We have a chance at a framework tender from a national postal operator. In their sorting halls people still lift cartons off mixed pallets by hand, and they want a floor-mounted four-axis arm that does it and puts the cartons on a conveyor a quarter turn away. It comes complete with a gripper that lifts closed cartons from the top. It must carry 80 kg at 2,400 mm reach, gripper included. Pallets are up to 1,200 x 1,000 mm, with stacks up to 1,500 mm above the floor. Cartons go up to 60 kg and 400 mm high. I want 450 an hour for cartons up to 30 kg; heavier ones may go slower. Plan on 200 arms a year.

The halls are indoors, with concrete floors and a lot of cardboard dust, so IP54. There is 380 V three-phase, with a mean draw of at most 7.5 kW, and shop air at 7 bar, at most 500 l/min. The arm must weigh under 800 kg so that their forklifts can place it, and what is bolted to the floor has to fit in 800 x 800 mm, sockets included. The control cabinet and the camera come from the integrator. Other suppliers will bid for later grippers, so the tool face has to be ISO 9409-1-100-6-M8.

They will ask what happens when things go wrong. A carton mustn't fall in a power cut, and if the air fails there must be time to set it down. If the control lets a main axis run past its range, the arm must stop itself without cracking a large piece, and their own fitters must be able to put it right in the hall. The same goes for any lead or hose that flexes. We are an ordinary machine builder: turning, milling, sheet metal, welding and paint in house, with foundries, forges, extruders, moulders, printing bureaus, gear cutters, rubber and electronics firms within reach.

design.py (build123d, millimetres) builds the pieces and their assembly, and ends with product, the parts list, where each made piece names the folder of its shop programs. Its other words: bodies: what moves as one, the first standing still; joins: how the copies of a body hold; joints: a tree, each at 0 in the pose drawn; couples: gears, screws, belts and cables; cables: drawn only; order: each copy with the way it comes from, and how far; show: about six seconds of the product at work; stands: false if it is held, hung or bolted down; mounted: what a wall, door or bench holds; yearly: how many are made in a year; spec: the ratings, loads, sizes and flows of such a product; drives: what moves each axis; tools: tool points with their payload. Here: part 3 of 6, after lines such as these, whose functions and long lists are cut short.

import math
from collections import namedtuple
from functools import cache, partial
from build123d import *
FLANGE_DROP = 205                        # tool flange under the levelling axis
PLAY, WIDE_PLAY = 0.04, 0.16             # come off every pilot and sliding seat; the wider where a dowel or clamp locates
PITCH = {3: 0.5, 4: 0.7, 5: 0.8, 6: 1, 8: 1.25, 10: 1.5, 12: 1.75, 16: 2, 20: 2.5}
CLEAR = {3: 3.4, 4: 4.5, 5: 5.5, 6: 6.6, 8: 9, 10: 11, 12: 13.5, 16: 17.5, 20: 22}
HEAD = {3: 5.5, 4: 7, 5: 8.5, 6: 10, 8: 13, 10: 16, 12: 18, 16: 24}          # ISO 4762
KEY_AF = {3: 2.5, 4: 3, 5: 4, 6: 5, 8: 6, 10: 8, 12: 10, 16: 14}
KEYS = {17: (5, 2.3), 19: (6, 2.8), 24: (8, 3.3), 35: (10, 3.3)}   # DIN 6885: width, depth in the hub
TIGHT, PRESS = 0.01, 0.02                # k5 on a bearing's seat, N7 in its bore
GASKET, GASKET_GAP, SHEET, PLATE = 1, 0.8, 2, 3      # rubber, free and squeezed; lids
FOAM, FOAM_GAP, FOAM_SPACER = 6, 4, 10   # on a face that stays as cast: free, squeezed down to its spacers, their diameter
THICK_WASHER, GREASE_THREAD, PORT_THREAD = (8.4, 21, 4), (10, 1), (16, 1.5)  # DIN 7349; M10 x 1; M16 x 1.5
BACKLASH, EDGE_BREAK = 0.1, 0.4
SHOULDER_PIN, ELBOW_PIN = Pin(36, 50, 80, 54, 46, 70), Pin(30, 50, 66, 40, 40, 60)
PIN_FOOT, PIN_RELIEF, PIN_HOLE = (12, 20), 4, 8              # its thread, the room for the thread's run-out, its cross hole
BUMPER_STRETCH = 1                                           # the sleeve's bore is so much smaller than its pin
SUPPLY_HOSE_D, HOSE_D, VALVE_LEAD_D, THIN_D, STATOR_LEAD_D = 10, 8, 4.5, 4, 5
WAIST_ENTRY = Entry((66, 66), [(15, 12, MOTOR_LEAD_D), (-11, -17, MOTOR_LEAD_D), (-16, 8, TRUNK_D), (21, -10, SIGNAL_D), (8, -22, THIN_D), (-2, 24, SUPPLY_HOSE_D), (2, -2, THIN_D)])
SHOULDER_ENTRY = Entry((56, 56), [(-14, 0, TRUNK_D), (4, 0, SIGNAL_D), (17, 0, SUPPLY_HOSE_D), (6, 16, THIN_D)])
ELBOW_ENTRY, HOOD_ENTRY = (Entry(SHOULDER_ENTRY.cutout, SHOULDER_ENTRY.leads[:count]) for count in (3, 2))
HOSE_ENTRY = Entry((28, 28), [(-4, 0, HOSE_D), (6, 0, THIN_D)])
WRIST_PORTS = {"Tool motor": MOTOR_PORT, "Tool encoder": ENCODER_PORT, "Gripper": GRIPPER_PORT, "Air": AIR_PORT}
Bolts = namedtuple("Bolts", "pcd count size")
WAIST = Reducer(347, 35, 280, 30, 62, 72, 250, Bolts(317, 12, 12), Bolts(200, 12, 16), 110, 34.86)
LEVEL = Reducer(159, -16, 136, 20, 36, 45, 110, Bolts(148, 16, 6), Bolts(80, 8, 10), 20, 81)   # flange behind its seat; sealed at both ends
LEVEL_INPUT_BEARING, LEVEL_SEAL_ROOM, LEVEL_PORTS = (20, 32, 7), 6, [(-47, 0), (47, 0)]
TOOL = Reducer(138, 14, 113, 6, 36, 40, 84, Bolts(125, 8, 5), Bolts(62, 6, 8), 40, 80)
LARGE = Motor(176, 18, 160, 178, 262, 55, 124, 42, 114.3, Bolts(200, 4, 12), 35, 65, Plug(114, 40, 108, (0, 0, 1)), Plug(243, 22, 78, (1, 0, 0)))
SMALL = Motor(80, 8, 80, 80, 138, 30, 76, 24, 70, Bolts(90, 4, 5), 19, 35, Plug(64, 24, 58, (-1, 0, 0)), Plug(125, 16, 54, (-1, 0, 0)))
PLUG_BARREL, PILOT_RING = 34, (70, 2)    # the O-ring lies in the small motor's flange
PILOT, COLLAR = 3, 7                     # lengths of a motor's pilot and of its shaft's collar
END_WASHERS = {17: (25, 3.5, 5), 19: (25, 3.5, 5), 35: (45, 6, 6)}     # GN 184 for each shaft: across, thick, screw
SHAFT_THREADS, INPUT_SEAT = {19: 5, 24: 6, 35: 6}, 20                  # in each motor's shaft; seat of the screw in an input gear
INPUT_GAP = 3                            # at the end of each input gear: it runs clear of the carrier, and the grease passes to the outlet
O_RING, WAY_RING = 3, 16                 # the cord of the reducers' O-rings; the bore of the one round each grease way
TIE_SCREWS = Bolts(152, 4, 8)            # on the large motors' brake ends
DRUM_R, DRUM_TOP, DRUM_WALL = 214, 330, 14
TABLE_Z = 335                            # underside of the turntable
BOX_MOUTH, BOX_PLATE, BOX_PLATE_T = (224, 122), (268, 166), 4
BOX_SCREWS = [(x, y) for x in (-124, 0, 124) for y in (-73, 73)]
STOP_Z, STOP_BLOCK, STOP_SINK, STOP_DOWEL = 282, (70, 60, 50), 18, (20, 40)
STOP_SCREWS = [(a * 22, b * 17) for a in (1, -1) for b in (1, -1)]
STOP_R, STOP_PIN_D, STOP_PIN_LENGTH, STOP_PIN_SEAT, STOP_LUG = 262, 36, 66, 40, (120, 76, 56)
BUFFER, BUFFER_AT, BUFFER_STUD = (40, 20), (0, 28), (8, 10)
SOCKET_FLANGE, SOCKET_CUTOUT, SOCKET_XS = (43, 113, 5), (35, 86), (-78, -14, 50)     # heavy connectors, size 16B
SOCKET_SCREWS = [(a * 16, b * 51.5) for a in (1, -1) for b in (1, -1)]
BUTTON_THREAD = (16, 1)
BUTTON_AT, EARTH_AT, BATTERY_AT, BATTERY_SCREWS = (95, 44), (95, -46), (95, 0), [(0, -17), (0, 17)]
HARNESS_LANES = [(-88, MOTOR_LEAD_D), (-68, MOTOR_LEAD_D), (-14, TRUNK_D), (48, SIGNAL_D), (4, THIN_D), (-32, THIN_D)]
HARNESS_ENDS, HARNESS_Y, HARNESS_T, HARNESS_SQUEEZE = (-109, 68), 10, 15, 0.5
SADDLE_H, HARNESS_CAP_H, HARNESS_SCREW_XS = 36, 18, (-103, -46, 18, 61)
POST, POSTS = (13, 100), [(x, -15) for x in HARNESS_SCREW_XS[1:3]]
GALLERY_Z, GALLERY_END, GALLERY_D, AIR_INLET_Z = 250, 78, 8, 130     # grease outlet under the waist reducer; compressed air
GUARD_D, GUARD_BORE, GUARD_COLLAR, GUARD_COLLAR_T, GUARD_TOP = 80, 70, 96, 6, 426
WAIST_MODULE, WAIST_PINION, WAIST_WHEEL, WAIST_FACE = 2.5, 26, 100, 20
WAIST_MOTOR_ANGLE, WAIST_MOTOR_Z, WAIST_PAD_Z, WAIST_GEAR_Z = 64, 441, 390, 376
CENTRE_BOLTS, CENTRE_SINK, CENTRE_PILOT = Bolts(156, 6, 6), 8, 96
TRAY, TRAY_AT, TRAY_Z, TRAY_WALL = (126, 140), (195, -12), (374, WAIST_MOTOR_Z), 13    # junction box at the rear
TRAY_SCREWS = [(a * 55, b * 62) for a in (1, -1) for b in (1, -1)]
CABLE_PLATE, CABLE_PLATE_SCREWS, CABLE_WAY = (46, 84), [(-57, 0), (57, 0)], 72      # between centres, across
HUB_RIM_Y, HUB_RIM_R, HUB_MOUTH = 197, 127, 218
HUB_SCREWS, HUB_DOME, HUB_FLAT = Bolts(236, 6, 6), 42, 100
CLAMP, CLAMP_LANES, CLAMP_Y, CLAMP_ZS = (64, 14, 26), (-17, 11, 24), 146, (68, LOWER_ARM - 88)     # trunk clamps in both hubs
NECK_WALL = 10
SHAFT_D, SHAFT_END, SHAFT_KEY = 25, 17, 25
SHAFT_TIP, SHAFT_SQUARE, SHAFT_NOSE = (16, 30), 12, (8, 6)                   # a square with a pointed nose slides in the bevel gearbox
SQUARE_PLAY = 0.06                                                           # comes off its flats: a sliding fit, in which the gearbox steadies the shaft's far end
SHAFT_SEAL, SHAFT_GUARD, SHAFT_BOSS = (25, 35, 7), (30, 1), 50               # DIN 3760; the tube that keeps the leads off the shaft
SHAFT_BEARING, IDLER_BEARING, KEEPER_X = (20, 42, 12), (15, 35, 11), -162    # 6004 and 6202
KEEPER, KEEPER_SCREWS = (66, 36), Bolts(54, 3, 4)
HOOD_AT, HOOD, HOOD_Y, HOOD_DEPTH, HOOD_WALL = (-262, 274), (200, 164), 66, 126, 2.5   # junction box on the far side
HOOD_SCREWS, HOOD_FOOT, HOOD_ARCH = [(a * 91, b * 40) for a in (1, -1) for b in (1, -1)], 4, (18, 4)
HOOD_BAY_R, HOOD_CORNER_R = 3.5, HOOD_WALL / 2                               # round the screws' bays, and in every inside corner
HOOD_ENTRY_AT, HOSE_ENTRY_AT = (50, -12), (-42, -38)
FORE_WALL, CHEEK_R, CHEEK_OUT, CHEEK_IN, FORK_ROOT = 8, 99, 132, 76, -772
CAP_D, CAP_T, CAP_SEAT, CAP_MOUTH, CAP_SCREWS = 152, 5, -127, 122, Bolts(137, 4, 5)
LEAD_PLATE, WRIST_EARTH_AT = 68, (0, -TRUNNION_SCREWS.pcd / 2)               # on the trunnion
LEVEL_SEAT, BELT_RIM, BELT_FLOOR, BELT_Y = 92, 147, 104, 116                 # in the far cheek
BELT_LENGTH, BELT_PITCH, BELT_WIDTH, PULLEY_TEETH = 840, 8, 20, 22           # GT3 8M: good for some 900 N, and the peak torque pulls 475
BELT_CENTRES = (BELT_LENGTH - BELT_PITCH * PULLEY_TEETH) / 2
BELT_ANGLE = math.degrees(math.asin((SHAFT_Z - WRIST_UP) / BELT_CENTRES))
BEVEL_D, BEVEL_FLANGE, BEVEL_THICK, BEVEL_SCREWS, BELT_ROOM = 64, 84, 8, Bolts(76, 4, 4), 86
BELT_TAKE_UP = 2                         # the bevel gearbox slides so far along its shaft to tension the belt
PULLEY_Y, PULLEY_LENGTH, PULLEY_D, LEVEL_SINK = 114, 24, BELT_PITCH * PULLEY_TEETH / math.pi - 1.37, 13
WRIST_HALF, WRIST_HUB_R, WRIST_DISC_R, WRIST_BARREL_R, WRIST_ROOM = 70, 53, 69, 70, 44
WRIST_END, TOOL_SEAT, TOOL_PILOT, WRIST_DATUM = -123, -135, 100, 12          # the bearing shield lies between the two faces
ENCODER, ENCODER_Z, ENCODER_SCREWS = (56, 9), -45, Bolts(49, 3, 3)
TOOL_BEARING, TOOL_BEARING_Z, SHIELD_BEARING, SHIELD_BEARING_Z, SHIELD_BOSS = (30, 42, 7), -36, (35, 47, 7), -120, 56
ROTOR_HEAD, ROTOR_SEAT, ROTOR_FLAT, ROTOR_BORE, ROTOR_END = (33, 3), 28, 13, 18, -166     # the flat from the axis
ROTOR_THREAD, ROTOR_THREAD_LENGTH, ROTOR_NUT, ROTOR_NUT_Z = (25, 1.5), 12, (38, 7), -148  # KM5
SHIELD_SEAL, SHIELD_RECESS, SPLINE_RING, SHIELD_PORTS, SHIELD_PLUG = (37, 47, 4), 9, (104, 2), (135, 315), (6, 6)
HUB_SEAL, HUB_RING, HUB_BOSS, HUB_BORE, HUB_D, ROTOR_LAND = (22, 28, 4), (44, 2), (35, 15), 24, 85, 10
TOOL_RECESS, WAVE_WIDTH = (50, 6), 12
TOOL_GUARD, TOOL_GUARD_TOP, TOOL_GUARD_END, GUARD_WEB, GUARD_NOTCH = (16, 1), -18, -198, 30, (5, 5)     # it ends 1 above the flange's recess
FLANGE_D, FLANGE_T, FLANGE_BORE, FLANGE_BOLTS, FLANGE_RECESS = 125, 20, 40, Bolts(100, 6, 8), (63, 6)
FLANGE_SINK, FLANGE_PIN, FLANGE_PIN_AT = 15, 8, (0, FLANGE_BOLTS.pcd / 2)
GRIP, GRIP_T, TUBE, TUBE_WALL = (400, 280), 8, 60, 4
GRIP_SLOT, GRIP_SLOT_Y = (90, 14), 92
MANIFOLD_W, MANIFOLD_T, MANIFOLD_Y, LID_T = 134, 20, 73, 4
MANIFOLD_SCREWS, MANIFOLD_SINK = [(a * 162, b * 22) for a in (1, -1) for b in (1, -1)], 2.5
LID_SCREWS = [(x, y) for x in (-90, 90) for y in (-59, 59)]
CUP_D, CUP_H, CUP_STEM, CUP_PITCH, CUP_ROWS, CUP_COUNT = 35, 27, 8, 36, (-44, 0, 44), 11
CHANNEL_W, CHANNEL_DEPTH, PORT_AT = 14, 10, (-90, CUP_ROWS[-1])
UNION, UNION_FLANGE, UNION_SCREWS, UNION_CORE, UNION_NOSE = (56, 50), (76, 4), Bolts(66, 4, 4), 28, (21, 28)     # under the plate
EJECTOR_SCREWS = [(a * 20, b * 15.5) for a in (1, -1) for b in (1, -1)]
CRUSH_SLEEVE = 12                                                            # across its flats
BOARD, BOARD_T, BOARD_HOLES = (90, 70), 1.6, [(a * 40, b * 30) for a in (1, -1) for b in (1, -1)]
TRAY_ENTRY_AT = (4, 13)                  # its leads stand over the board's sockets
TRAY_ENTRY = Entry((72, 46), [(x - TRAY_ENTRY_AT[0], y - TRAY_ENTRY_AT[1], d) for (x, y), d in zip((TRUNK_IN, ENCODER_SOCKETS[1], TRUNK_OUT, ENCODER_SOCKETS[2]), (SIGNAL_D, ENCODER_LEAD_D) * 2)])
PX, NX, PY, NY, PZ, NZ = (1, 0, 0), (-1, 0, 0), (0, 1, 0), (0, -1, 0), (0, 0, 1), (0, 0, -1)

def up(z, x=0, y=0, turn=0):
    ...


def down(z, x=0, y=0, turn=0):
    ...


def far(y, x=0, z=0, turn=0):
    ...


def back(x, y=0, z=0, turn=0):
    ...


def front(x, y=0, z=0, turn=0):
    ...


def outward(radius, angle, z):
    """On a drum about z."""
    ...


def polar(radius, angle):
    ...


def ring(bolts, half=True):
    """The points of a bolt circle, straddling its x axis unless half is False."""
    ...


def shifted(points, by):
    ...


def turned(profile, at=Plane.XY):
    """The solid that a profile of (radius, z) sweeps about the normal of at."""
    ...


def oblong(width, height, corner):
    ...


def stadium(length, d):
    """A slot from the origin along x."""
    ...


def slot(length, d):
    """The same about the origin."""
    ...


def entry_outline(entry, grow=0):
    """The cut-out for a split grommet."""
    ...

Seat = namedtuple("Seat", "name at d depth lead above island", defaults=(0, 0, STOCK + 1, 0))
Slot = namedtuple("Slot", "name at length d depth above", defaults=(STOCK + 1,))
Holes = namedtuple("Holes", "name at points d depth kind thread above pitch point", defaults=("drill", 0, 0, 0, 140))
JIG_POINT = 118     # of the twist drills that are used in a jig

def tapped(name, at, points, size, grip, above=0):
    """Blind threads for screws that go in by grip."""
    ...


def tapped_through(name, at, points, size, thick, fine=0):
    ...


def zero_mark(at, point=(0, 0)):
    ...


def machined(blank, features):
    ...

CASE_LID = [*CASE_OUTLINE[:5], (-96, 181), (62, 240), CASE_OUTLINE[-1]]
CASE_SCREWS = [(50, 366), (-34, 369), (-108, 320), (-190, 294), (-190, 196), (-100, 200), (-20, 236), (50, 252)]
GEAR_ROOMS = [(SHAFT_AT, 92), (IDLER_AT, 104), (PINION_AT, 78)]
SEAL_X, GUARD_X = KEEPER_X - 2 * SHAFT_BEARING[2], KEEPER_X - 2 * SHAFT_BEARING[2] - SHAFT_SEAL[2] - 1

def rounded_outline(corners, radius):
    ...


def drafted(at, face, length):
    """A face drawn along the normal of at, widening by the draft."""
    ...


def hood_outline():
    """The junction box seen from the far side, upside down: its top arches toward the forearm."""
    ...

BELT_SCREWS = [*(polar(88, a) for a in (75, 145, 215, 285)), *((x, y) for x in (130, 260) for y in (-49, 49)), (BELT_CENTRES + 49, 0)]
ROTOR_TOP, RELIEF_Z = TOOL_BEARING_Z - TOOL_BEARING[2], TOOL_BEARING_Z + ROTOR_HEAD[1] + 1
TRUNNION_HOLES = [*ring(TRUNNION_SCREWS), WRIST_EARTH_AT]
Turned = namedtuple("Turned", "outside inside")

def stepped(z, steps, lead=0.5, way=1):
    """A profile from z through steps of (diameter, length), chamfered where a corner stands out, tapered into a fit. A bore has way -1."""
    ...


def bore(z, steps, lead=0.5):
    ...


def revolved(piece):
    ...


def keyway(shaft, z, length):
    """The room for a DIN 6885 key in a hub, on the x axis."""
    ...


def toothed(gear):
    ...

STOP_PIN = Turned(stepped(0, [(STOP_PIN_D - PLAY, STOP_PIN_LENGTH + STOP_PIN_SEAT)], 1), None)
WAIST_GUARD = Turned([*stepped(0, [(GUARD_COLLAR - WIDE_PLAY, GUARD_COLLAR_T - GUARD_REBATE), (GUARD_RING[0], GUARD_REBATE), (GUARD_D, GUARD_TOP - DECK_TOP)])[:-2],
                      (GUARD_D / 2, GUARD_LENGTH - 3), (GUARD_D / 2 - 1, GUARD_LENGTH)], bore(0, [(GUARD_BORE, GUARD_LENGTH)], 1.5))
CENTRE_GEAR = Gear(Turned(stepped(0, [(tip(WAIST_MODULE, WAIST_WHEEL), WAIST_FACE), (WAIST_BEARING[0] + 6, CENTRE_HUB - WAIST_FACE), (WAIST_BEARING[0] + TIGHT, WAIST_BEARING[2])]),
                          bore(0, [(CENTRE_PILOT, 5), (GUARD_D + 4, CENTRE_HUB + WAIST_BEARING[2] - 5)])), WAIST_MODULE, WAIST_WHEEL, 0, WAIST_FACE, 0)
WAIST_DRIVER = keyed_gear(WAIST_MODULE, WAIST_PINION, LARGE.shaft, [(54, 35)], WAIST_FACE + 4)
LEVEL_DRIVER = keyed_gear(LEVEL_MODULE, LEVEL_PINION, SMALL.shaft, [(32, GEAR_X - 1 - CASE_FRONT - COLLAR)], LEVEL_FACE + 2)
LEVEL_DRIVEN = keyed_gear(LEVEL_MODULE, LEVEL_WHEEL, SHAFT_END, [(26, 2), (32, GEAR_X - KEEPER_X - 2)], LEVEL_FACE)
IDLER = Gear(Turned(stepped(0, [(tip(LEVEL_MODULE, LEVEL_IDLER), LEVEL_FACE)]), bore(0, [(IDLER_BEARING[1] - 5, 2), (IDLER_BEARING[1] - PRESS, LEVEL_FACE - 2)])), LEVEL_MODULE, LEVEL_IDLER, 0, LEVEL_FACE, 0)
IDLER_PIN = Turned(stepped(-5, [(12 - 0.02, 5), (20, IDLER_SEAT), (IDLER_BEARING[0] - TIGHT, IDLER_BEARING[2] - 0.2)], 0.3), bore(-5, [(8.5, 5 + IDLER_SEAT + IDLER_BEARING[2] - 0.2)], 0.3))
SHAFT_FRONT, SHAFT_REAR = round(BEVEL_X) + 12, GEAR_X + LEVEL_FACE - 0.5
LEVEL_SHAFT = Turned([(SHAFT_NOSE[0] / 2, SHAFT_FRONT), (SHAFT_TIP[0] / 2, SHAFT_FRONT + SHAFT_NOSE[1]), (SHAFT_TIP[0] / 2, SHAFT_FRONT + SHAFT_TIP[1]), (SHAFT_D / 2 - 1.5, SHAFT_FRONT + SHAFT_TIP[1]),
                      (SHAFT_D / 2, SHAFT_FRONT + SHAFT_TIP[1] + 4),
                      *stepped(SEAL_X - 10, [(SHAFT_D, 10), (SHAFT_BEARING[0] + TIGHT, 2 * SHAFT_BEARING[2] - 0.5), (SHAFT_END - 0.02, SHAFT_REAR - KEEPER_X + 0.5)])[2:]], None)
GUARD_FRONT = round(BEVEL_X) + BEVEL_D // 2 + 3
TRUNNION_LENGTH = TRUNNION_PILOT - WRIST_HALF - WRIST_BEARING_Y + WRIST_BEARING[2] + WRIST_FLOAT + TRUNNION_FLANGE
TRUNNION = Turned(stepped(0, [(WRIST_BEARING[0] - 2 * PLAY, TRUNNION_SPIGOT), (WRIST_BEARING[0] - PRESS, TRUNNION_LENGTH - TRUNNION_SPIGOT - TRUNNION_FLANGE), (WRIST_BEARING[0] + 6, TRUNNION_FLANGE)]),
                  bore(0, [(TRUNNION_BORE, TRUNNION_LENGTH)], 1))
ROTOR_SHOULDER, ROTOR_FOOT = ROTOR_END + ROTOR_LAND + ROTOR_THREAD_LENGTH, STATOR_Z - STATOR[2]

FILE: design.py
ROTOR_SHAFT = Turned([(HUB_SEAL[0] / 2 - 0.7, ROTOR_END), (HUB_SEAL[0] / 2, ROTOR_END + 2), (HUB_SEAL[0] / 2, ROTOR_END + ROTOR_LAND - 0.5), (ROTOR_THREAD[0] / 2, ROTOR_END + ROTOR_LAND + 1),
                      *stepped(ROTOR_END + ROTOR_LAND, [(ROTOR_THREAD[0], ROTOR_THREAD_LENGTH), (ROTOR_SEAT - PLAY, ROTOR_TOP + 0.5 - ROTOR_SHOULDER), (TOOL_BEARING[0] + TIGHT, TOOL_BEARING[2] - 0.5), ROTOR_HEAD], 0.3)[2:]],
                     bore(ROTOR_END, [(ROTOR_BORE, TOOL_BEARING_Z + ROTOR_HEAD[1] - ROTOR_END)], 0.3))
SHIELD_TOP = SHIELD_BEARING_Z + SHIELD_BEARING[2]
BEARING_SHIELD = Turned(stepped(TOOL_SEAT, [(2 * WRIST_BARREL_R, WRIST_END - TOOL_SEAT), (TOOL_PILOT - 2 * PLAY, TOOL.back), (SHIELD_BOSS, SHIELD_TOP - WRIST_END - TOOL.back)]),
                        bore(TOOL_SEAT, [(TOOL_PILOT, SHIELD_RECESS), (SHIELD_BEARING[1], SHIELD_TOP - TOOL_SEAT - SHIELD_RECESS)]))
HUB_T, HUB_REBATE = TOOL_SEAT - TOOL.front + FLANGE_DROP - FLANGE_T, 0.8 * HUB_RING[1]
OUTPUT_HUB = Turned(stepped(-4, [(FLANGE_BORE - PLAY, 4), (HUB_D, HUB_T), (TOOL_RECESS[0] - PLAY, TOOL_RECESS[1] - HUB_REBATE), (HUB_RING[0], HUB_REBATE - 0.2), (HUB_BOSS[0], HUB_BOSS[1] - TOOL_RECESS[1] + 0.2)], 0.3),
                    bore(-4, [(HUB_BORE, 4 + HUB_T + HUB_BOSS[1] - HUB_SEAL[2]), HUB_SEAL[1:]]))
TOOL_FLANGE = Turned([*stepped(0, [(FLANGE_D, FLANGE_T)], 1)[:2], (FLANGE_D / 2, FLANGE_T - 6), (FLANGE_D / 2 - 6, FLANGE_T)], bore(0, [FLANGE_RECESS, (FLANGE_BORE, FLANGE_T - FLANGE_RECESS[1])]))
CENTRING_RING = Turned(stepped(1 - GRIP_T, [(FLANGE_BORE - 0.2, GRIP_T - 1), (FLANGE_RECESS[0] - PLAY, FLANGE_RECESS[1] - 0.3)]), bore(1 - GRIP_T, [(FLANGE_BORE - 8, GRIP_T + FLANGE_RECESS[1] - 1.3)]))


def stop_pin_features():
    return [tapped("screw", up(STOP_PIN_LENGTH + STOP_PIN_SEAT), [(0, 0)], 10, 19)]


def make_stop_pin():
    return machined(revolved(STOP_PIN), stop_pin_features())


def pin_profile(pin):
    """The mouth of its socket is at z = 0."""
    return Turned(stepped(-pin.seat - PIN_FOOT[1], [PIN_FOOT, (pin.d - PLAY, pin.seat + pin.free)], 1), None)


def pin_features(pin):
    return [Holes("cross hole", outward(pin.d / 2, 0, pin.free - PIN_HOLE - 2), [(0, 0)], PIN_HOLE, pin.d + 1)]


def make_shoulder_stop_pin():
    return machined(revolved(pin_profile(SHOULDER_PIN)), pin_features(SHOULDER_PIN))


def make_elbow_stop_pin():
    return machined(revolved(pin_profile(ELBOW_PIN)), pin_features(ELBOW_PIN))


def make_waist_guard_tube():
    return revolved(WAIST_GUARD)


def centre_gear_features():
    top = up(WAIST_FACE)
    return [Holes("seats of the screws", top, ring(CENTRE_BOLTS), HEAD[6] + 1, CENTRE_SINK, "spot"), Holes("screw holes", top.offset(-CENTRE_SINK), ring(CENTRE_BOLTS), CLEAR[6], WAIST_FACE - CENTRE_SINK + 1)]


def make_centre_gear():
    return machined(toothed(CENTRE_GEAR), centre_gear_features())


def make_waist_pinion():
    return toothed(WAIST_DRIVER)


def make_levelling_pinion():
    return toothed(LEVEL_DRIVER)


def make_levelling_idler():
    return toothed(IDLER)


def make_levelling_wheel():
    return toothed(LEVEL_DRIVEN)


def make_idler_pin():
    return revolved(IDLER_PIN)


def key_seat(shaft, start, length):
    """Where a key lies in a shaft along z: its frame on the shaft's skin, with x along the shaft."""
    return Plane((shaft / 2, 0, start + KEYS[shaft][0] / 2), (0, 0, 1), (1, 0, 0)), length - KEYS[shaft][0], KEYS[shaft][0], KEYS[shaft][0] - KEYS[shaft][1] + 0.3


SHAFT_SEAT = key_seat(SHAFT_END, SHAFT_REAR - 4 - SHAFT_KEY, SHAFT_KEY)


def levelling_shaft_features():
    flats = [Slot("flat of the square", outward((SHAFT_SQUARE - SQUARE_PLAY) / 2, 90 * k, SHAFT_FRONT), SHAFT_TIP[1] - 7, SHAFT_SQUARE, 0, 2.4) for k in range(4)]
    return [Slot("keyseat", *SHAFT_SEAT, 0.1), *flats, tapped("end washer", up(SHAFT_REAR), [(0, 0)], 5, 12)]


def make_levelling_shaft():
    return machined(revolved(LEVEL_SHAFT), levelling_shaft_features())


def make_shaft_guard_tube():
    with BuildPart() as tube:
        with BuildSketch():
            Circle(SHAFT_GUARD[0] / 2)
            Circle(SHAFT_GUARD[0] / 2 - SHAFT_GUARD[1], mode=Mode.SUBTRACT)
        extrude(amount=GUARD_X - GUARD_FRONT)
    return tube.part


def trunnion_features():
    return [Holes("screw holes", up(TRUNNION_LENGTH), TRUNNION_HOLES, CLEAR[5], TRUNNION_LENGTH + 1)]


def make_trunnion():
    return machined(revolved(TRUNNION), trunnion_features())


def rotor_shaft_features():
    return [Slot("flat", outward(ROTOR_FLAT, 0, ROTOR_SHOULDER), ROTOR_TOP - 7 - ROTOR_SHOULDER, 12, 0, 1)]


def make_rotor_shaft():
    return machined(revolved(ROTOR_SHAFT), rotor_shaft_features())


SHIELD_PORT_FACES = [outward(WRIST_BARREL_R, angle, (TOOL_SEAT + WRIST_END) / 2) for angle in SHIELD_PORTS]


def bearing_shield_features():
    wall = WRIST_BARREL_R - TOOL_PILOT / 2
    return [Holes("screw holes", down(TOOL_SEAT), ring(TOOL.case_bolts), CLEAR[5], WRIST_END - TOOL_SEAT + 1),
            *(Holes("grease inlet and vent", face, [(0, 0)], SHIELD_PLUG[0], wall + 2, "tap", SHIELD_PLUG[1] + 4, point=JIG_POINT) for face in SHIELD_PORT_FACES)]


def make_bearing_shield():
    return machined(revolved(BEARING_SHIELD), bearing_shield_features())

def tool_guard_blank():
    with BuildPart() as tube:
        with BuildSketch():
            Circle(TOOL_GUARD[0] / 2)
            Circle(TOOL_GUARD[0] / 2 - TOOL_GUARD[1], mode=Mode.SUBTRACT)
        extrude(amount=TOOL_GUARD_TOP - TOOL_GUARD_END)
    return tube.part


def tool_guard_features():
    return [Slot("notch", outward(TOOL_GUARD[0] / 2, 90, 0), *GUARD_NOTCH, 2 * TOOL_GUARD[1], 0.1)]


def make_tool_guard_tube():
    return machined(tool_guard_blank(), tool_guard_features())


def output_hub_features():
    return [Holes("screw holes", up(HUB_T), ring(TOOL.out_bolts), CLEAR[8], HUB_T + 1)]


def make_output_hub():
    return machined(revolved(OUTPUT_HUB), output_hub_features())


def tool_flange_features():
    face = down(0)
    return [
        *(Seat("seat of a screw", down(0, *at), HEAD[8] + 1, FLANGE_SINK, 0, 0) for at in ring(TOOL.out_bolts)),
        Holes("screw holes", face.offset(-FLANGE_SINK), ring(TOOL.out_bolts), CLEAR[8], FLANGE_T - FLANGE_SINK + 1),
        tapped_through("tool", face, ring(FLANGE_BOLTS, False), FLANGE_BOLTS.size, FLANGE_T),
        Holes("pin hole", down(0, *FLANGE_PIN_AT), [(0, 0)], FLANGE_PIN, 10, "ream"),
        zero_mark(outward(FLANGE_D / 2, 0, FLANGE_T / 2 - 2)),
    ]


def make_centring_ring():
    return revolved(CENTRING_RING)


def make_tool_flange():
    return machined(revolved(TOOL_FLANGE), tool_flange_features())


# ---------------------------------------------------------------- Lids, plates and gaskets
def disc(d, at=(0, 0)):
    return Face(Wire.make_circle(d / 2)).moved(Pos(*at))


def pierced(outline, *cutouts):
    """A flat outline less its cut-outs, each a face or (points, diameter)."""
    with BuildSketch(mode=Mode.PRIVATE) as sketch:
        add(outline)
        for cutout in cutouts:
            add([disc(cutout[1], at) for at in cutout[0]] if isinstance(cutout, tuple) else cutout, mode=Mode.SUBTRACT)
    return sketch.face()


def plate(flat, thickness, features=()):
    with BuildPart(mode=Mode.PRIVATE) as part:
        extrude(flat, thickness, (0, 0, 1))
    return machined(part.part, features)


def outlines(face):
    """Its outline and its slots, without the round holes."""
    return [face.outer_wire(), *(wire for wire in face.inner_wires() if len(wire.edges()) > 1)]


def dressed_plate(flat, thickness, features=(), sides=(PZ,)):
    """A plate that is too long to be tumbled: its outlines are chamfered on the sides that lie open."""
    with BuildPart(mode=Mode.PRIVATE) as part:
        extrude(flat, thickness, (0, 0, 1))
        chamfer([edge for side in sides for wire in outlines(part.faces().sort_by(Axis((0, 0, 0), side))[-1]) for edge in wire.edges()], EDGE_BREAK)
    return machined(part.part, features)


def sunk(name, at, points, size, thick):
    """Holes for ISO 10642 screws."""
    return Holes(name, at, points, CLEAR[size], thick + 1, "sink", round(2.24 * size, 1))


def connector_plate_flat():
    cutouts = [oblong(*SOCKET_CUTOUT, 2).moved(Pos(x, 0)) for x in SOCKET_XS]
    return pierced(oblong(*BOX_PLATE, 6), *cutouts, (BOX_SCREWS, CLEAR[6]), (POSTS, CLEAR[8]))


def connector_plate_features():
    face = up(BOX_PLATE_T)
    return [
        tapped_through("sockets", face, [p for x in SOCKET_XS for p in shifted(SOCKET_SCREWS, (x, 0))], 4, BOX_PLATE_T),
        tapped_through("brake release button", face, [BUTTON_AT], BUTTON_THREAD[0], BOX_PLATE_T, BUTTON_THREAD[1]),
        tapped_through("earth screw", face, [EARTH_AT], 8, BOX_PLATE_T),
        Holes("battery holder", face, shifted(BATTERY_SCREWS, BATTERY_AT), CLEAR[3], BOX_PLATE_T + 1),
    ]


def make_connector_plate():
    return plate(connector_plate_flat(), BOX_PLATE_T, connector_plate_features())


def harness_jaw(height):
    """One half of the clamp, above its split line, or below if height is negative. Its notches are a little smaller than the leads."""
    bar = oblong(HARNESS_ENDS[1] - HARNESS_ENDS[0], abs(height), 2).moved(Pos(sum(HARNESS_ENDS) / 2, HARNESS_Y + height / 2))
    return pierced(bar, *(disc(d - HARNESS_SQUEEZE, (x, HARNESS_Y)) for x, d in HARNESS_LANES))


HARNESS_SPLIT, HARNESS_SCREWS = far(HARNESS_Y, 0, HARNESS_T / 2), [(x, 0) for x in HARNESS_SCREW_XS]


def harness_saddle_flat():
    return harness_jaw(-SADDLE_H)


def harness_saddle_features():
    return [Holes("holes for the posts' screws", up(HARNESS_T), POSTS, CLEAR[8], HARNESS_T + 1), tapped("cap", HARNESS_SPLIT, HARNESS_SCREWS, 5, 12)]


def make_harness_saddle():
    return plate(harness_saddle_flat(), HARNESS_T, harness_saddle_features())


def harness_cap_flat():
    return harness_jaw(HARNESS_CAP_H)


def harness_cap_features():
    return [Holes("screw holes", HARNESS_SPLIT.offset(HARNESS_CAP_H), HARNESS_SCREWS, CLEAR[5], HARNESS_CAP_H + 1)]


def make_harness_cap():
    return plate(harness_cap_flat(), HARNESS_T, harness_cap_features())


def connector_gasket_flat():
    return pierced(oblong(*BOX_PLATE, 6), oblong(BOX_MOUTH[0] + 4, BOX_MOUTH[1] + 4, 14), (BOX_SCREWS, FOAM_SPACER))


def make_connector_gasket():
    return plate(connector_gasket_flat(), FOAM)


def cable_plate_flat():
    return pierced(slot(*CABLE_PLATE), (CABLE_PLATE_SCREWS, CLEAR[5]), entry_outline(WAIST_ENTRY))


def cable_gasket_flat():
    return pierced(slot(*CABLE_PLATE), (CABLE_PLATE_SCREWS, FOAM_SPACER), disc(CABLE_WAY))


def make_cable_gasket():
    return plate(cable_gasket_flat(), FOAM)


def make_cable_plate():
    return plate(cable_plate_flat(), SHEET)


def lead_plate_flat():
    return pierced(disc(LEAD_PLATE), (TRUNNION_HOLES, CLEAR[5]), *(disc(port.d + 0.3, port.at) for port in WRIST_PORTS.values()))


def make_lead_plate():
    return plate(lead_plate_flat(), SHEET)


def junction_lid_flat():
    return pierced(oblong(*TRAY, 12), (TRAY_SCREWS, CLEAR[5]), entry_outline(TRAY_ENTRY).moved(Rot(0, 0, 90) * Pos(*TRAY_ENTRY_AT)))


def make_junction_lid():
    return plate(junction_lid_flat(), SHEET)


def junction_gasket_flat():
    return pierced(oblong(*TRAY, 12), oblong(TRAY[0] - 2 * TRAY_WALL, TRAY[1] - 2 * TRAY_WALL, 14), (TRAY_SCREWS, CLEAR[5]))


def make_junction_gasket():
    return plate(junction_gasket_flat(), GASKET)


def hub_gasket_flat():
    return pierced(disc(2 * HUB_RIM_R), disc(HUB_MOUTH + 2), (ring(HUB_SCREWS), CLEAR[6]))


def make_hub_gasket():
    return plate(hub_gasket_flat(), GASKET)


def gear_case_lid_flat():
    return pierced(rounded_outline(CASE_LID, 20), (CASE_SCREWS, CLEAR[5]))


def make_gear_case_lid():
    return plate(gear_case_lid_flat(), PLATE)


def gear_case_gasket_flat():
    return pierced(gear_case_lid_flat(), *(disc(d + 4, at) for at, d in GEAR_ROOMS))


def make_gear_case_gasket():
    return plate(gear_case_gasket_flat(), GASKET)


def keeper_flat():
    return pierced(disc(KEEPER[0]), disc(KEEPER[1]), (ring(KEEPER_SCREWS), CLEAR[4]))


def make_bearing_keeper():
    return plate(keeper_flat(), PLATE)


def rotor_keeper_flat():
    return pierced(disc(ENCODER[0]), disc(TOOL_BEARING[1] - 4), ([(y, x) for x, y in ring(ENCODER_SCREWS, False)], CLEAR[3]))


def make_rotor_keeper():
    return plate(rotor_keeper_flat(), SHEET)


def belt_lid_flat():
    with BuildSketch(mode=Mode.PRIVATE) as outline:
        Circle(CHEEK_R - 5)
        add(stadium(BELT_CENTRES, BELT_ROOM + 26))
        fillet(outline.vertices().filter_by(lambda v: 0 < v.X < CHEEK_R and abs(v.Y) > 1), 10)
    return pierced(outline.face(), (BELT_SCREWS, CLEAR[4]))


def make_belt_lid():
    return dressed_plate(belt_lid_flat(), SHEET)


def belt_gasket_flat():
    return pierced(belt_lid_flat(), disc(LEVEL.flange + 4), stadium(BELT_CENTRES, BELT_ROOM))


def make_belt_gasket():
    return plate(belt_gasket_flat(), GASKET)


def wrist_cap_flat():
    return disc(CAP_D)


def wrist_cap_features():
    return [sunk("screw holes", up(CAP_T), ring(CAP_SCREWS), 5, CAP_T)]


def make_wrist_cap():
    return plate(wrist_cap_flat(), CAP_T, wrist_cap_features())


def cap_gasket_flat():
    return pierced(disc(CAP_D), disc(CAP_MOUTH + 2), (ring(CAP_SCREWS), CLEAR[5]))


def make_cap_gasket():
    return plate(cap_gasket_flat(), GASKET)


# The inside of the hub cover, from its crown to its rim
HUB_PROFILE = [(0, 0), (HUB_FLAT / 2, 0), (HUB_MOUTH / 2 - 10, HUB_DOME), (HUB_RIM_R, HUB_DOME)]


def hub_cover_section():
    with BuildLine(mode=Mode.PRIVATE) as inside:
        FilletPolyline(*HUB_PROFILE, radius=12)
    return inside.wire()


def hub_cover_features():
    return [Holes("screw holes", down(HUB_DOME - SHEET), ring(HUB_SCREWS), CLEAR[6], SHEET + 1)]


def make_hub_cover():
    inside = hub_cover_section()
    with BuildPart() as cover:
        with BuildSketch(Plane.XZ):
            add(Face(inside.offset_2d(SHEET, side=Side.RIGHT)))
        revolve(axis=Axis.Z)
        add(rod(SHOULDER_ENTRY.cutout[0], -SHEET - 1, 1), mode=Mode.SUBTRACT)
    return machined(cover.part, hub_cover_features())


def screw_bay(at, grow=0):
    """The bay in the hood's end wall in which a screw stands."""
    return stadium(30, HEAD[5] + 2.5 + 2 * grow).moved(Pos(*at) * Rot(0, 0, 0 if at[0] > 0 else 180))


def hood_gasket_flat():
    room = pierced(Face(hood_outline().outer_wire().offset_2d(-5)), *(screw_bay(at, HOOD_WALL) for at in HOOD_SCREWS))
    return pierced(hood_outline(), room, (HOOD_SCREWS, CLEAR[5]))


def make_hood_gasket():
    return plate(hood_gasket_flat(), GASKET)


def is_corner(solid, edge):
    """Whether the two faces meet there at an angle, and don't run into each other."""
    a, b = (face.normal_at(edge @ 0.5) for face in solid.faces() if edge in face.edges())
    return a.get_angle(b) > 30


def hood_shell(wall, crown):
    """The hood's outside, or with a wall the room in it."""
    slope, height = math.tan(math.radians(1.1)), HOOD_DEPTH - crown
    with BuildPart(mode=Mode.PRIVATE) as shell:
        add(Solid.make_loft([hood_outline().outer_wire().offset_2d(-wall - 0.01 - slope * z).moved(Pos(0, 0, z)) for z in (0, height)], True))
        fillet(shell.edges().group_by(Axis.Z)[-1], 4 - wall)
        bays = [drafted(up(-3 if wall else HOOD_FOOT), screw_bay(at, wall), HOOD_DEPTH + 3) for at in HOOD_SCREWS]
        add([bay.fillet(HOOD_CORNER_R, bay.edges().group_by(Axis.Z)[0]) for bay in bays], mode=Mode.SUBTRACT)
        fillet(shell.edges().filter_by(lambda e: e.center().Z > 0.1 and is_corner(shell.part, e)), HOOD_CORNER_R if wall else HOOD_BAY_R)
    return shell.part


def make_elbow_hood():
    crown = up(HOOD_DEPTH)
    return machined(hood_shell(0, 0) - hood_shell(HOOD_WALL, SHEET), [
        Holes("screw holes", up(HOOD_FOOT), HOOD_SCREWS, CLEAR[5], HOOD_FOOT + 1),
        *(Holes("grommet hole", crown, [at], entry.cutout[0], SHEET + 1) for at, entry in ((HOOD_ENTRY_AT, HOOD_ENTRY), (HOSE_ENTRY_AT, HOSE_ENTRY)))])


def make_junction_board():
    return plate(pierced(Face.make_rect(*BOARD), (BOARD_HOLES, 3.2)), BOARD_T)


def stop_block_features():
    top = up(STOP_BLOCK[2])
    return [*(Seat("seat of a screw", up(STOP_BLOCK[2], *at), HEAD[12] + 2, STOP_SINK, 0, 0) for at in STOP_SCREWS), Holes("screw holes", top.offset(-STOP_SINK), STOP_SCREWS, CLEAR[12], STOP_BLOCK[2] - STOP_SINK + 1),
            Holes("dowel hole", down(0), [(0, 0)], STOP_DOWEL[0], STOP_DOWEL[1] / 2 + 2, "ream", point=JIG_POINT), *(tapped("buffer", side, [(0, 0)], *BUFFER_STUD) for side in BUFFER_FACES)]


BUFFER_FACES = [back(STOP_BLOCK[0] / 2, *BUFFER_AT), front(-STOP_BLOCK[0] / 2, *BUFFER_AT)]


def make_stop_block():
    return plate(Face.make_rect(*STOP_BLOCK[:2]), STOP_BLOCK[2], stop_block_features())


# ---------------------------------------------------------------- Gripper
GRIP_SCREWS = [p for y in (MANIFOLD_Y, -MANIFOLD_Y) for p in shifted(MANIFOLD_SCREWS, (0, y))]
CUP_SPAN, TUBE_X = CUP_PITCH * (CUP_COUNT - 1), (GRIP[0] - TUBE) / 2
CUPS = [(k * CUP_PITCH - CUP_SPAN / 2, y) for y in CUP_ROWS for k in range(CUP_COUNT)]
CHANNELS = [*((up(MANIFOLD_T, -CUP_SPAN / 2, y), CUP_SPAN) for y in CUP_ROWS), (up(MANIFOLD_T, PORT_AT[0], CUP_ROWS[0], 90), CUP_ROWS[-1] - CUP_ROWS[0])]


def gripper_plate_flat():
    slots = [slot(*GRIP_SLOT).moved(Pos(0, y)) for y in (GRIP_SLOT_Y, -GRIP_SLOT_Y)]
    return pierced(oblong(*GRIP, 3), disc(FLANGE_BORE), *slots, (ring(FLANGE_BOLTS, False), CLEAR[FLANGE_BOLTS.size]))


def gripper_plate_features():
    face = up(GRIP_T)
    return [Holes("pin hole", face, [FLANGE_PIN_AT], FLANGE_PIN, GRIP_T + 2, "ream"), sunk("gripper", face, GRIP_SCREWS, 6, GRIP_T), tapped_through("rotary union", face, ring(UNION_SCREWS), 4, GRIP_T)]


def make_gripper_plate():
    return dressed_plate(gripper_plate_flat(), GRIP_T, gripper_plate_features(), (PZ, NZ))


def gripper_tube_features():
    points = [(x - TUBE_X, y) for x, y in GRIP_SCREWS if x > 0]
    return [Holes("holes for the crush sleeves", up(TUBE / 2), points, CRUSH_SLEEVE + 2.5, TUBE_WALL + 1), Holes("screw holes", down(-TUBE / 2), [(x, -y) for x, y in points], CLEAR[6], TUBE_WALL + 1)]


def make_gripper_tube():
    with BuildPart() as tube:
        with BuildSketch(Plane.XZ):
            Rectangle(TUBE, TUBE)
            Rectangle(TUBE - 2 * TUBE_WALL, TUBE - 2 * TUBE_WALL, mode=Mode.SUBTRACT)
        extrude(amount=GRIP[1] / 2, both=True)
    return machined(tube.part, gripper_tube_features())


def crush_sleeve_features():
    return [tapped("screw", end, [(0, 0)], 6, 14) for end in (down(0), up(TUBE - TUBE_WALL))]


def make_crush_sleeve():
    """It stands in the hollow tube. The lower screw joins tube and manifold for good; by the upper ones the whole gripper comes off its plate."""
    return plate(hexagon(CRUSH_SLEEVE), TUBE - TUBE_WALL, crush_sleeve_features())


def manifold_features():
    top, under = up(MANIFOLD_T), down(0)
    return [
        *(Slot("vacuum channel", at, length, CHANNEL_W, CHANNEL_DEPTH, 0) for at, length in CHANNELS),
        tapped("lid", top, LID_SCREWS, 4, 7.5),
        Holes("seats of the screws", under, MANIFOLD_SCREWS, HEAD[6] + 1, MANIFOLD_SINK, "spot"),
        Holes("screw holes", under.offset(-MANIFOLD_SINK), MANIFOLD_SCREWS, CLEAR[6], MANIFOLD_T - MANIFOLD_SINK + 1),
        tapped_through("cups", under, CUPS, 8, MANIFOLD_T - CHANNEL_DEPTH),
    ]


def manifold_outline():
    return oblong(GRIP[0], MANIFOLD_W, 3)


def make_manifold():
    return dressed_plate(manifold_outline(), MANIFOLD_T, manifold_features(), (PZ, NZ))


def manifold_lid_flat():
    return pierced(manifold_outline(), (MANIFOLD_SCREWS, CLEAR[6]), disc(CHANNEL_W, PORT_AT))


def manifold_lid_features():
    return [sunk("screw holes", up(LID_T), LID_SCREWS, 4, LID_T), tapped_through("ejector", up(LID_T), shifted(EJECTOR_SCREWS, PORT_AT), 4, LID_T)]


def make_manifold_lid():
    return dressed_plate(manifold_lid_flat(), LID_T, manifold_lid_features())


def manifold_gasket_flat():
    channels = [stadium(length, CHANNEL_W).moved(Pos(0, 0, -MANIFOLD_T) * at.location) for at, length in CHANNELS]
    return pierced(manifold_outline(), (MANIFOLD_SCREWS, CLEAR[6]), *channels, (LID_SCREWS, CLEAR[4]))


def make_manifold_gasket():
    return plate(manifold_gasket_flat(), GASKET)


# ---------------------------------------------------------------- Bought parts
def rod(d, z0, z1, at=(0, 0)):
    return Solid.make_cylinder(d / 2, z1 - z0, Plane((*at, z0)))


def sleeve(inside, outside, z0, z1):
    return turned([(inside / 2, z0), (outside / 2, z0), (outside / 2, z1), (inside / 2, z1)])


def drawn(face, z0, z1):
    return Solid.extrude(face.moved(Pos(0, 0, z0)), (0, 0, z1 - z0))


def hexagon(across):
    return Face(Wire.make_polygon([polar(across / math.sqrt(3), 60 * k) for k in range(6)]))


def octagon(across, corner):
    square = Face.make_rect(across, across)
    cut = across - corner / math.sqrt(2)
    return square.chamfer_2d(cut, cut, square.vertices())


def eased(solid, size):
    """The solid with the edges of both its ends chamfered."""
    ends = solid.edges().group_by(Axis.Z)
    return solid.chamfer(size, None, [*ends[0], *ends[-1]])


def built(plus, minus=()):
    with BuildPart(mode=Mode.PRIVATE) as part:
        add(list(plus))
        if minus:
            add(list(minus), mode=Mode.SUBTRACT)
    return part.part


def rods(d, z0, z1, points):
    return [rod(d, z0, z1, at) for at in points]


def thread(male, d, z0, z1, points=((0, 0),), fine=0):
    return [{"male": male, "d": d, "pitch": fine or PITCH[d], "from": [x, y, z0], "to": [x, y, z1]} for x, y in points]


@cache
def make_screw(standard, size, length):
    head, high = {"ISO4762": (HEAD[size], size), "ISO7380": (1.75 * size + (size < 6) * 0.6, 0.55 * size), "ISO10642": (2.24 * size, 0)}[standard]
    r, h = size / 2, head / 2
    top = {"ISO4762": [(r, 0), (h, 0), (h, 0.9 * high), (h - 0.1 * high, high)], "ISO7380": [(r, 0), (h, 0), (h, 0.15 * high), (0.85 * h, 0.55 * high), (0.5 * h, high)], "ISO10642": [(r, r - h), (h, 0)]}[standard]
    across = KEY_AF[size] if standard == "ISO4762" else KEY_AF[max(d for d in KEY_AF if d < size)]
    return built([turned([(0, -length), (r - 0.5, -length), (r, 0.5 - length), *top, (0, high)])], [drawn(hexagon(across), high - 0.45 * size, high)])


def make_set_screw(size, length):
    return built([eased(rod(size, -length, 0), 0.5)], [drawn(hexagon(size / 2), -0.4 * size, 0)])


def make_washer(inside, outside, thick):
    return built([sleeve(inside, outside, 0, thick)])


def make_end_washer(shaft):
    across, thick, size = END_WASHERS[shaft]
    return machined(eased(rod(across, 0, thick), 0.4), [sunk("screw hole", up(thick), [(0, 0)], size, thick)])


def make_dowel(d, length):
    return built([eased(rod(d, 0, length), d / 10)])


def make_key(seat):
    _, length, width, depth = seat
    return built([drawn(stadium(length, width - 0.02), -depth, width - depth)])


def bearing_split(size):
    return round(size[0] + 0.32 * (size[1] - size[0]), 1)


def ball_track(size, play=0):
    thin = size not in (SHAFT_BEARING, IDLER_BEARING)
    return [sleeve(size[0] + 1, (bearing_split(size) + size[1]) / 2 + 2 * play, size[2] / 3 - play, 2 * size[2] / 3 + play)] * thin


def make_inner_ring(size):
    return built([sleeve(size[0], bearing_split(size), 0, size[2]), *ball_track(size)])


def make_outer_ring(size):
    return built([sleeve(bearing_split(size) + 0.1, size[1], 0, size[2])], ball_track(size, 0.05))


def make_lip_seal(size):
    """DIN 3760, its lip drawn 0.2 into the shaft."""
    r, out, wide = size[0] / 2, size[1] / 2, size[2]
    k = min(wide / 7, 1)    # a narrow one is smaller all over
    return built([turned([(r + 0.5 * k, 0), (out, 0), (out, wide), (out - 2 * k, wide), (out - 2 * k, 2 * k), (r + 2.5 * k, 2 * k), (r + 2.5 * k, wide - k), (r + 0.8 * k, wide - k), (r - 0.2, wide - 2.5 * k), (r + 0.5 * k, wide - 5 * k)])])


def make_o_ring(inside, cord=O_RING):
    return built([Solid.make_torus((inside + cord) / 2, cord / 2)])


def face_groove(inside, cord):
    """For an O-ring in a face at z = 0, squeezed by a fifth."""
    return sleeve(inside - PLAY, inside + 2.8 * cord, 0, 0.8 * cord)


def lead_holes(entry, z0, z1):
    return [rod(d, z0, z1, (x, y)) for x, y, d in entry.leads]


def make_grommet(entry):
    """Slit to each hole, so that it closes round finished leads; it then snaps into its sheet."""
    layers = [drawn(entry_outline(entry, grow), z0, z1) for grow, z0, z1 in ((0.8, -2, 0), (0, 0, SHEET), (2.5, SHEET, SHEET + 4))]
    return built(layers, lead_holes(entry, -2, SHEET + 4))


def make_lead_bush(entry, length=NECK_WALL):
    """Slit like the grommets, and pressed into a bore."""
    return built([drawn(entry_outline(entry, 0.15), -length, 0), drawn(entry_outline(entry, 2.5), 0, 2)], lead_holes(entry, -length, 2))


def make_trunk_clamp():
    long, wide, high = CLAMP
    bores = [far(-wide, x, high / 2).location * rod(d, 0, 2 * wide) for x, (_, _, d) in zip(CLAMP_LANES, ELBOW_ENTRY.leads)]
    return built([drawn(oblong(long, wide, 3), 0, high)], [rod(CLEAR[6], 0, high), *bores])


def make_edge_bush():
    inside = TOOL_GUARD[0] - 2 * TOOL_GUARD[1]
    return built([sleeve(inside - 1, inside + 0.2, -6, 0), sleeve(inside - 1, TOOL_GUARD[0] - 0.2, 0, 1.5)])


def make_grease_nipple():
    return built([rod(10, -7, 0), drawn(hexagon(11), 0, 4), turned([(0, 4), (2.4, 4), (2.4, 7), (3.25, 9), (2, 11.5), (0, 11.5)])], [rod(2, -7, 11.5)])


def make_taper_plug(size):
    return built([eased(rod(size, -10, 0), 0.5)], [drawn(hexagon(size / 2), -4, 0)])


def make_air_inlet():
    size = PORT_THREAD[0]
    return built([rod(size - 2, -DRUM_WALL - 14, -1), rod(size, -DRUM_WALL, 0), drawn(hexagon(22), 0, 7), eased(rod(19, 6, 22), 1.5)], [rod(SUPPLY_HOSE_D, -DRUM_WALL - 14, 22)])


def make_buffer():
    r, stud = BUFFER[0] / 2, BUFFER_STUD[0] / 2
    return built([turned([(0, -BUFFER_STUD[1]), (stud, -BUFFER_STUD[1]), (stud, 0), (r, 0), (r, BUFFER[1] - 3), (r - 3, BUFFER[1]), (0, BUFFER[1])])])


def make_bumper(pin):
    """A sleeve that is stretched over the pin's tip."""
    return built([eased(sleeve(pin.d - BUMPER_STRETCH, pin.sleeve, pin.lever, pin.free), 1)])


def make_post():
    return built([drawn(hexagon(POST[0]), -POST[1], 0)], [rod(8, -20, 0), rod(8, -POST[1], 20 - POST[1])])


# Servo motors: the flange's face on z = 0, the shaft along +z, the plugs toward +y
def motor_plug(plug, start):
    """A keyed, angled socket with its plug."""
    at = far(start, 0, -plug.behind).location
    return [at * drawn(oblong(plug.d + 4, plug.d + 4, 3), -4, 4), at * eased(rod(plug.d, 0, plug.out - start + plug.d / 2), 2),
            Plane((0, plug.out, -plug.behind), z_dir=plug.way).location * eased(rod(plug.d - 6, 0, PLUG_BARREL), 1.5)]


def motor_ends(m):
    return m.cap_length + m.brake - m.length, m.cap_length - m.length


@cache
def make_motor_stator(m):
    end = motor_ends(m)[0]
    flange = drawn(Face.make_rect(m.flange, m.flange), -m.thick, 0) & rod(m.bolts.pcd + 2 * m.bolts.size + 6, -m.thick, 0)
    body = eased(drawn(octagon(m.across, m.corner), end, 1 - m.thick), 0.8)
    return built([flange, rod(m.pilot - PLAY, 0, PILOT), body, *motor_plug(m.plug, m.across / 2)],
                 [rod(0.6 * m.across + 1.5, end, -m.thick - 6), rod(m.shaft + 5.1, -m.thick - 6, PILOT), *rods(CLEAR[m.bolts.size], -m.thick, 0, ring(m.bolts)), *[face_groove(*PILOT_RING).moved(Rot(180, 0, 0))] * (m is SMALL)])


@cache
def make_motor_rotor(m):
    end, cap = motor_ends(m)
    shaft = eased(rod(m.shaft - 0.02, COLLAR - 1, m.shaft_length), 0.5)
    key = key_seat(m.shaft, COLLAR + 2, m.shaft_length - COLLAR - 5)
    return built([rod(m.shaft, cap - m.cap_length / 2, end + 2), rod(0.6 * m.across, end + 1, -m.thick - 7), rod(m.shaft + 5, -m.thick - 7, COLLAR), shaft, key[0].location * make_key(key)],
                 [rod(SHAFT_THREADS[m.shaft], m.shaft_length - 20, m.shaft_length)])


@cache
def make_motor_brake(m):
    end, cap = motor_ends(m)
    cover = [far(m.across / 2, 0, (end + cap) / 2).location * eased(drawn(oblong(36, 30, 4), -2, 12), 1.5)] * (m is LARGE)
    heads = [eased(head, 1) for head in rods(HEAD[TIE_SCREWS.size], cap - TIE_SCREWS.size, cap + 2, ring(TIE_SCREWS))] * (m is LARGE)
    return built([eased(drawn(octagon(m.across, m.corner), cap, end), 0.8), *cover, *heads], [rod(m.shaft + 0.1, cap, end)])


@cache
def make_motor_encoder(m):
    cap = motor_ends(m)[1]
    shell = drawn(disc(m.cap) if m is LARGE else octagon(m.cap, m.cap + m.corner - m.across - 2), -m.length, cap)
    shell = shell.fillet(3, shell.edges().group_by(Axis.Z)[0])
    return built([shell, *motor_plug(m.encoder_plug, m.cap / 2)], [rod(m.shaft + 1, cap - m.cap_length / 2 - 1, cap)])


# Two-stage cycloidal reducers: the case's seat on z = 0, the output toward +z. Lobes, pins and teeth aren't drawn
def reducer_layout(r):
    """The case's bore, the bearings' bore, their width, and where rear bearing, two discs and front bearing begin."""
    case, seal = r.out + 10, LEVEL_SEAL_ROOM * (r is LEVEL)
    wide = round(0.16 * (r.back + r.front - seal))
    return case, case - 2 * round(0.07 * case), wide, [2 + seal - r.back + k * (wide + 1) for k in range(4)]


def reducer_posts(r):
    return reducer_layout(r)[1] - r.out_bolts.pcd, ring(r.out_bolts) if r is LEVEL else ring(Bolts(r.out_bolts.pcd, 6, 0), False)


def input_bearings():
    """Where the two bearings of the levelling reducer's input begin; its lip seal lies behind the first."""
    return LEVEL_INPUT_BEARING[2] - LEVEL.back, reducer_layout(LEVEL)[3][3]


def case_ring(r):
    """Bore and place of the O-ring on the case's pilot."""
    return r.body - 2 * O_RING + 1, -r.back / 2


def face_ring(r):
    """The same for the output's face, outside its screws."""
    return r.out - 14, r.front - 0.3 * O_RING


def grease_way(r):
    """Where it leaves the output's face. Its own O-ring keeps that face and the screw holes dry."""
    return (0, -GALLERY_END * (r is WAIST))


def ring_groove(r, inside):
    return sleeve(inside - 0.5, inside + 2 * O_RING + 1.5, r.front - 0.8 * O_RING, r.front)


@cache
def make_reducer_case(r):
    flange = sorted((0, r.thick))
    groove = [sleeve(case_ring(r)[0], r.body, case_ring(r)[1] - 2, case_ring(r)[1] + 2)] * (r is not LEVEL)
    return built([eased(rod(r.body - PLAY, -r.back, r.nose), 1), eased(rod(r.flange, *flange), 0.5)],
                 [rod(reducer_layout(r)[0], -r.back, r.nose), *rods(CLEAR[r.case_bolts.size], *flange, ring(r.case_bolts)), *groove])


@cache
def make_reducer_carrier(r):
    _, seat, wide, starts = reducer_layout(r)
    post, posts = reducer_posts(r)
    size, step = r.out_bolts.size, starts[3] + wide
    body = [rod(seat - 0.1, starts[0], starts[0] + wide), *rods(post - 1, starts[0], starts[3] + 1, posts), rod(seat - 0.1, starts[3], step + 1), eased(rod(r.out - PLAY, step, r.front), 1)]
    if r is LEVEL:      # bolted through from the back, where a second flange carries the seals and two grease plugs
        (_, across, long), (rear, fore) = LEVEL_INPUT_BEARING, input_bearings()
        return built([*body, rod(r.out - PLAY, -r.back, starts[0])],
                     [*rods(CLEAR[size], -r.back, r.front, posts), *rods(HEAD[size] + 1, -r.back, LEVEL_SINK - r.back, posts), rod(r.sleeve + 2, -r.back, step),
                      rod(across, -r.back, rear + long), rod(across, fore, fore + long), *rods(6, -r.back, starts[0] + wide, LEVEL_PORTS)])
    ways = [rod(GUARD_D + 2, step, r.front), rod(GALLERY_D, starts[3], r.front, grease_way(r))] if r is WAIST else [rod(12, step, r.front)]
    return built(body, [*rods(size, r.front - 2 * size, r.front, ring(r.out_bolts)), rod(r.sleeve + 2, starts[0], step), *ways,
                        ring_groove(r, face_ring(r)[0]), Pos(*grease_way(r)) * ring_groove(r, WAY_RING)])


@cache
def make_reducer_disc(r):
    case, _, wide, _ = reducer_layout(r)
    post, posts = reducer_posts(r)
    return built([rod(case - 1, 0, wide)], [rod(r.sleeve + 2, 0, wide), *rods(post - 1, 0, wide, posts)])


@cache
def make_main_bearing(r):
    case, seat, wide, _ = reducer_layout(r)
    return built([eased(sleeve(seat, case, 0, wide), 0.5)])


def make_output_seal(r):
    return built([down(r.nose).location * make_lip_seal((r.out, reducer_layout(r)[0], 7))])


def make_rear_seal():
    return make_lip_seal((LEVEL.out, reducer_layout(LEVEL)[0], 7))


def make_input_bearing():
    inside, outside, wide = LEVEL_INPUT_BEARING
    return built([sleeve(inside + 0.1, outside, 0, wide)])


def reducer_inside(r, first, second):
    return [Pos(0, 0, reducer_layout(r)[3][k]) for k in (first, second)]


def input_end(r):
    return reducer_layout(r)[3][3] + reducer_layout(r)[2] - 0.1


def make_waist_input():
    seat = TABLE_Z - WAIST_GEAR_Z
    return built([rod(WAIST.sleeve, seat, input_end(WAIST)), rod(CENTRE_BOLTS.pcd + 16, seat, seat + 10), eased(rod(CENTRE_PILOT - PLAY, seat - 4, seat + 1), 0.5)],
                 [rod(GUARD_D + 4, seat - 4, input_end(WAIST)), *rods(6, seat, seat + 10, ring(CENTRE_BOLTS))])

def make_input_gear(r, m, motor_face):
    """A centre screw on a bonded seal holds it on the motor's keyed shaft; the input seal runs on it."""
    start, deep = motor_face + COLLAR, m.shaft_length - COLLAR + 2
    return built([eased(rod(r.sleeve, start, input_end(r) - INPUT_GAP), 1)], [rod(m.shaft, start, start + deep), keyway(m.shaft, start, deep), rod(CLEAR[6], start, INPUT_SEAT), rod(HEAD[6] + 1, INPUT_SEAT, input_end(r))])


def pulley_shaft(start):
    """A keyed shaft end for a pulley, along z from start, and its centre thread."""
    key = key_seat(SHAFT_END, start + 1.5, PULLEY_LENGTH - 4)
    end = start + PULLEY_LENGTH - 0.5
    return [eased(rod(SHAFT_END - 0.02, start - 1, end), 0.5), key[0].location * make_key(key)], [rod(5, end - 16, end)]


def make_level_input():
    """Along z from the reducer's seat toward its pulley."""
    plus, minus = pulley_shaft(PULLEY_Y - LEVEL_SEAT)
    return built([rod(LEVEL.sleeve, -input_end(LEVEL), PULLEY_Y - LEVEL_SEAT), *plus], minus)


def make_pulley():
    flange, groove = (PULLEY_LENGTH - BELT_WIDTH) / 2 - 0.5, 5.1
    grooves = [drawn(stadium(2, groove).moved(Rot(0, 0, 360 * k / PULLEY_TEETH) * Pos(PULLEY_D / 2 - 0.85, 0)), flange, PULLEY_LENGTH - flange) for k in range(PULLEY_TEETH)]
    return built([built([rod(PULLEY_D, 0, PULLEY_LENGTH)], grooves), *(rod(PULLEY_D + 7, z, z + flange) for z in (0, PULLEY_LENGTH - flange))], [rod(SHAFT_END, 0, PULLEY_LENGTH), keyway(SHAFT_END, 0, PULLEY_LENGTH)])


def make_belt():
    """Its back alone; the teeth aren't drawn"""
    return built([drawn(stadium(BELT_CENTRES, PULLEY_D + 4.5), 0, BELT_WIDTH)], [drawn(stadium(BELT_CENTRES, PULLEY_D + 0.02), 0, BELT_WIDTH)])


BEVEL_COLLAR = (26, 25, 28)


def make_bevel_case():
    flange = BELT_FLOOR, BELT_FLOOR + BEVEL_THICK
    holes = [drawn(slot(BELT_TAKE_UP, CLEAR[4]).moved(Pos(*polar(BEVEL_SCREWS.pcd / 2, 90 * k - BELT_ANGLE))), *flange) for k in range(BEVEL_SCREWS.count)]
    way_in = rod(22.1, 0, BEVEL_D) + rod(BEVEL_COLLAR[0] + 0.1, BEVEL_COLLAR[1] - PLAY, BEVEL_COLLAR[2] + PLAY)
    return built([eased(rod(BEVEL_D - PLAY, -26, flange[1]), 1), eased(rod(BEVEL_FLANGE, *flange), 0.5)], [rod(46, -22, 26), rod(22.1, 0, flange[1]), Rot(0, 90, 0) * way_in, *holes])


def bevel_wheel():
    return turned([(0, 7.5), (7, 7.5), (15, 15.5), (15, 17), (0, 17)])


def make_bevel_output():
    plus, minus = pulley_shaft(PULLEY_Y)
    return built([bevel_wheel(), rod(22, 16, PULLEY_Y), *plus], minus)


def make_bevel_input():
    """Its square bore opens in a funnel."""
    return built([bevel_wheel(), rod(22, 16, 31), rod(*BEVEL_COLLAR)], [drawn(Face.make_rect(SHAFT_SQUARE, SHAFT_SQUARE), 10, 31), turned([(0, 26), (SHAFT_SQUARE / 2 - 1, 26), (10, 31), (0, 31)])])


# Tool drive, in the wrist's frame: strain wave unit, frameless motor, brake and encoder on one hollow shaft
def on_flat(outside, z0, z1):
    """A hub for the rotor shaft with its flat."""
    return built([rod(outside, z0, z1)], [rod(ROTOR_SEAT, z0, z1).split(Plane.YZ.offset(ROTOR_FLAT + 0.02), Keep.BOTTOM)])


def make_circular_spline():
    seat = TOOL_SEAT
    return built([eased(rod(TOOL_PILOT - PLAY, seat - 1, seat + TOOL.back), 0.5), eased(rod(TOOL.flange, seat - TOOL.thick, seat), 0.5), eased(rod(TOOL.body, seat - TOOL.nose, seat - 1), 1.5)],
                 [rod(TOOL.out - 1.9, seat - 20, seat + TOOL.back), rod(TOOL.body - 12, seat - TOOL.nose, seat - 20), *rods(CLEAR[5], seat - TOOL.thick, seat, ring(TOOL.case_bolts)),
                  down(seat).location * face_groove(*SPLINE_RING)])


def make_cross_roller_bearing():
    return built([sleeve(TOOL.out + 0.1, TOOL.body - 12, TOOL_SEAT - TOOL.nose, TOOL_SEAT - 20)])


def make_flexspline():
    face = TOOL_SEAT - TOOL.front
    return built([rod(TOOL.out - 2, face + 1, TOOL_SEAT + TOOL.back - 1), eased(rod(TOOL.out, face, TOOL_SEAT - 20.5), 0.5)],
                 [rod(TOOL.out - 4, face + 16, TOOL_SEAT + TOOL.back), rod(HUB_BOSS[0] + 1, face, face + 16), rod(TOOL_RECESS[0], face, face + TOOL_RECESS[1]), *rods(8, face, face + 15, ring(TOOL.out_bolts))])
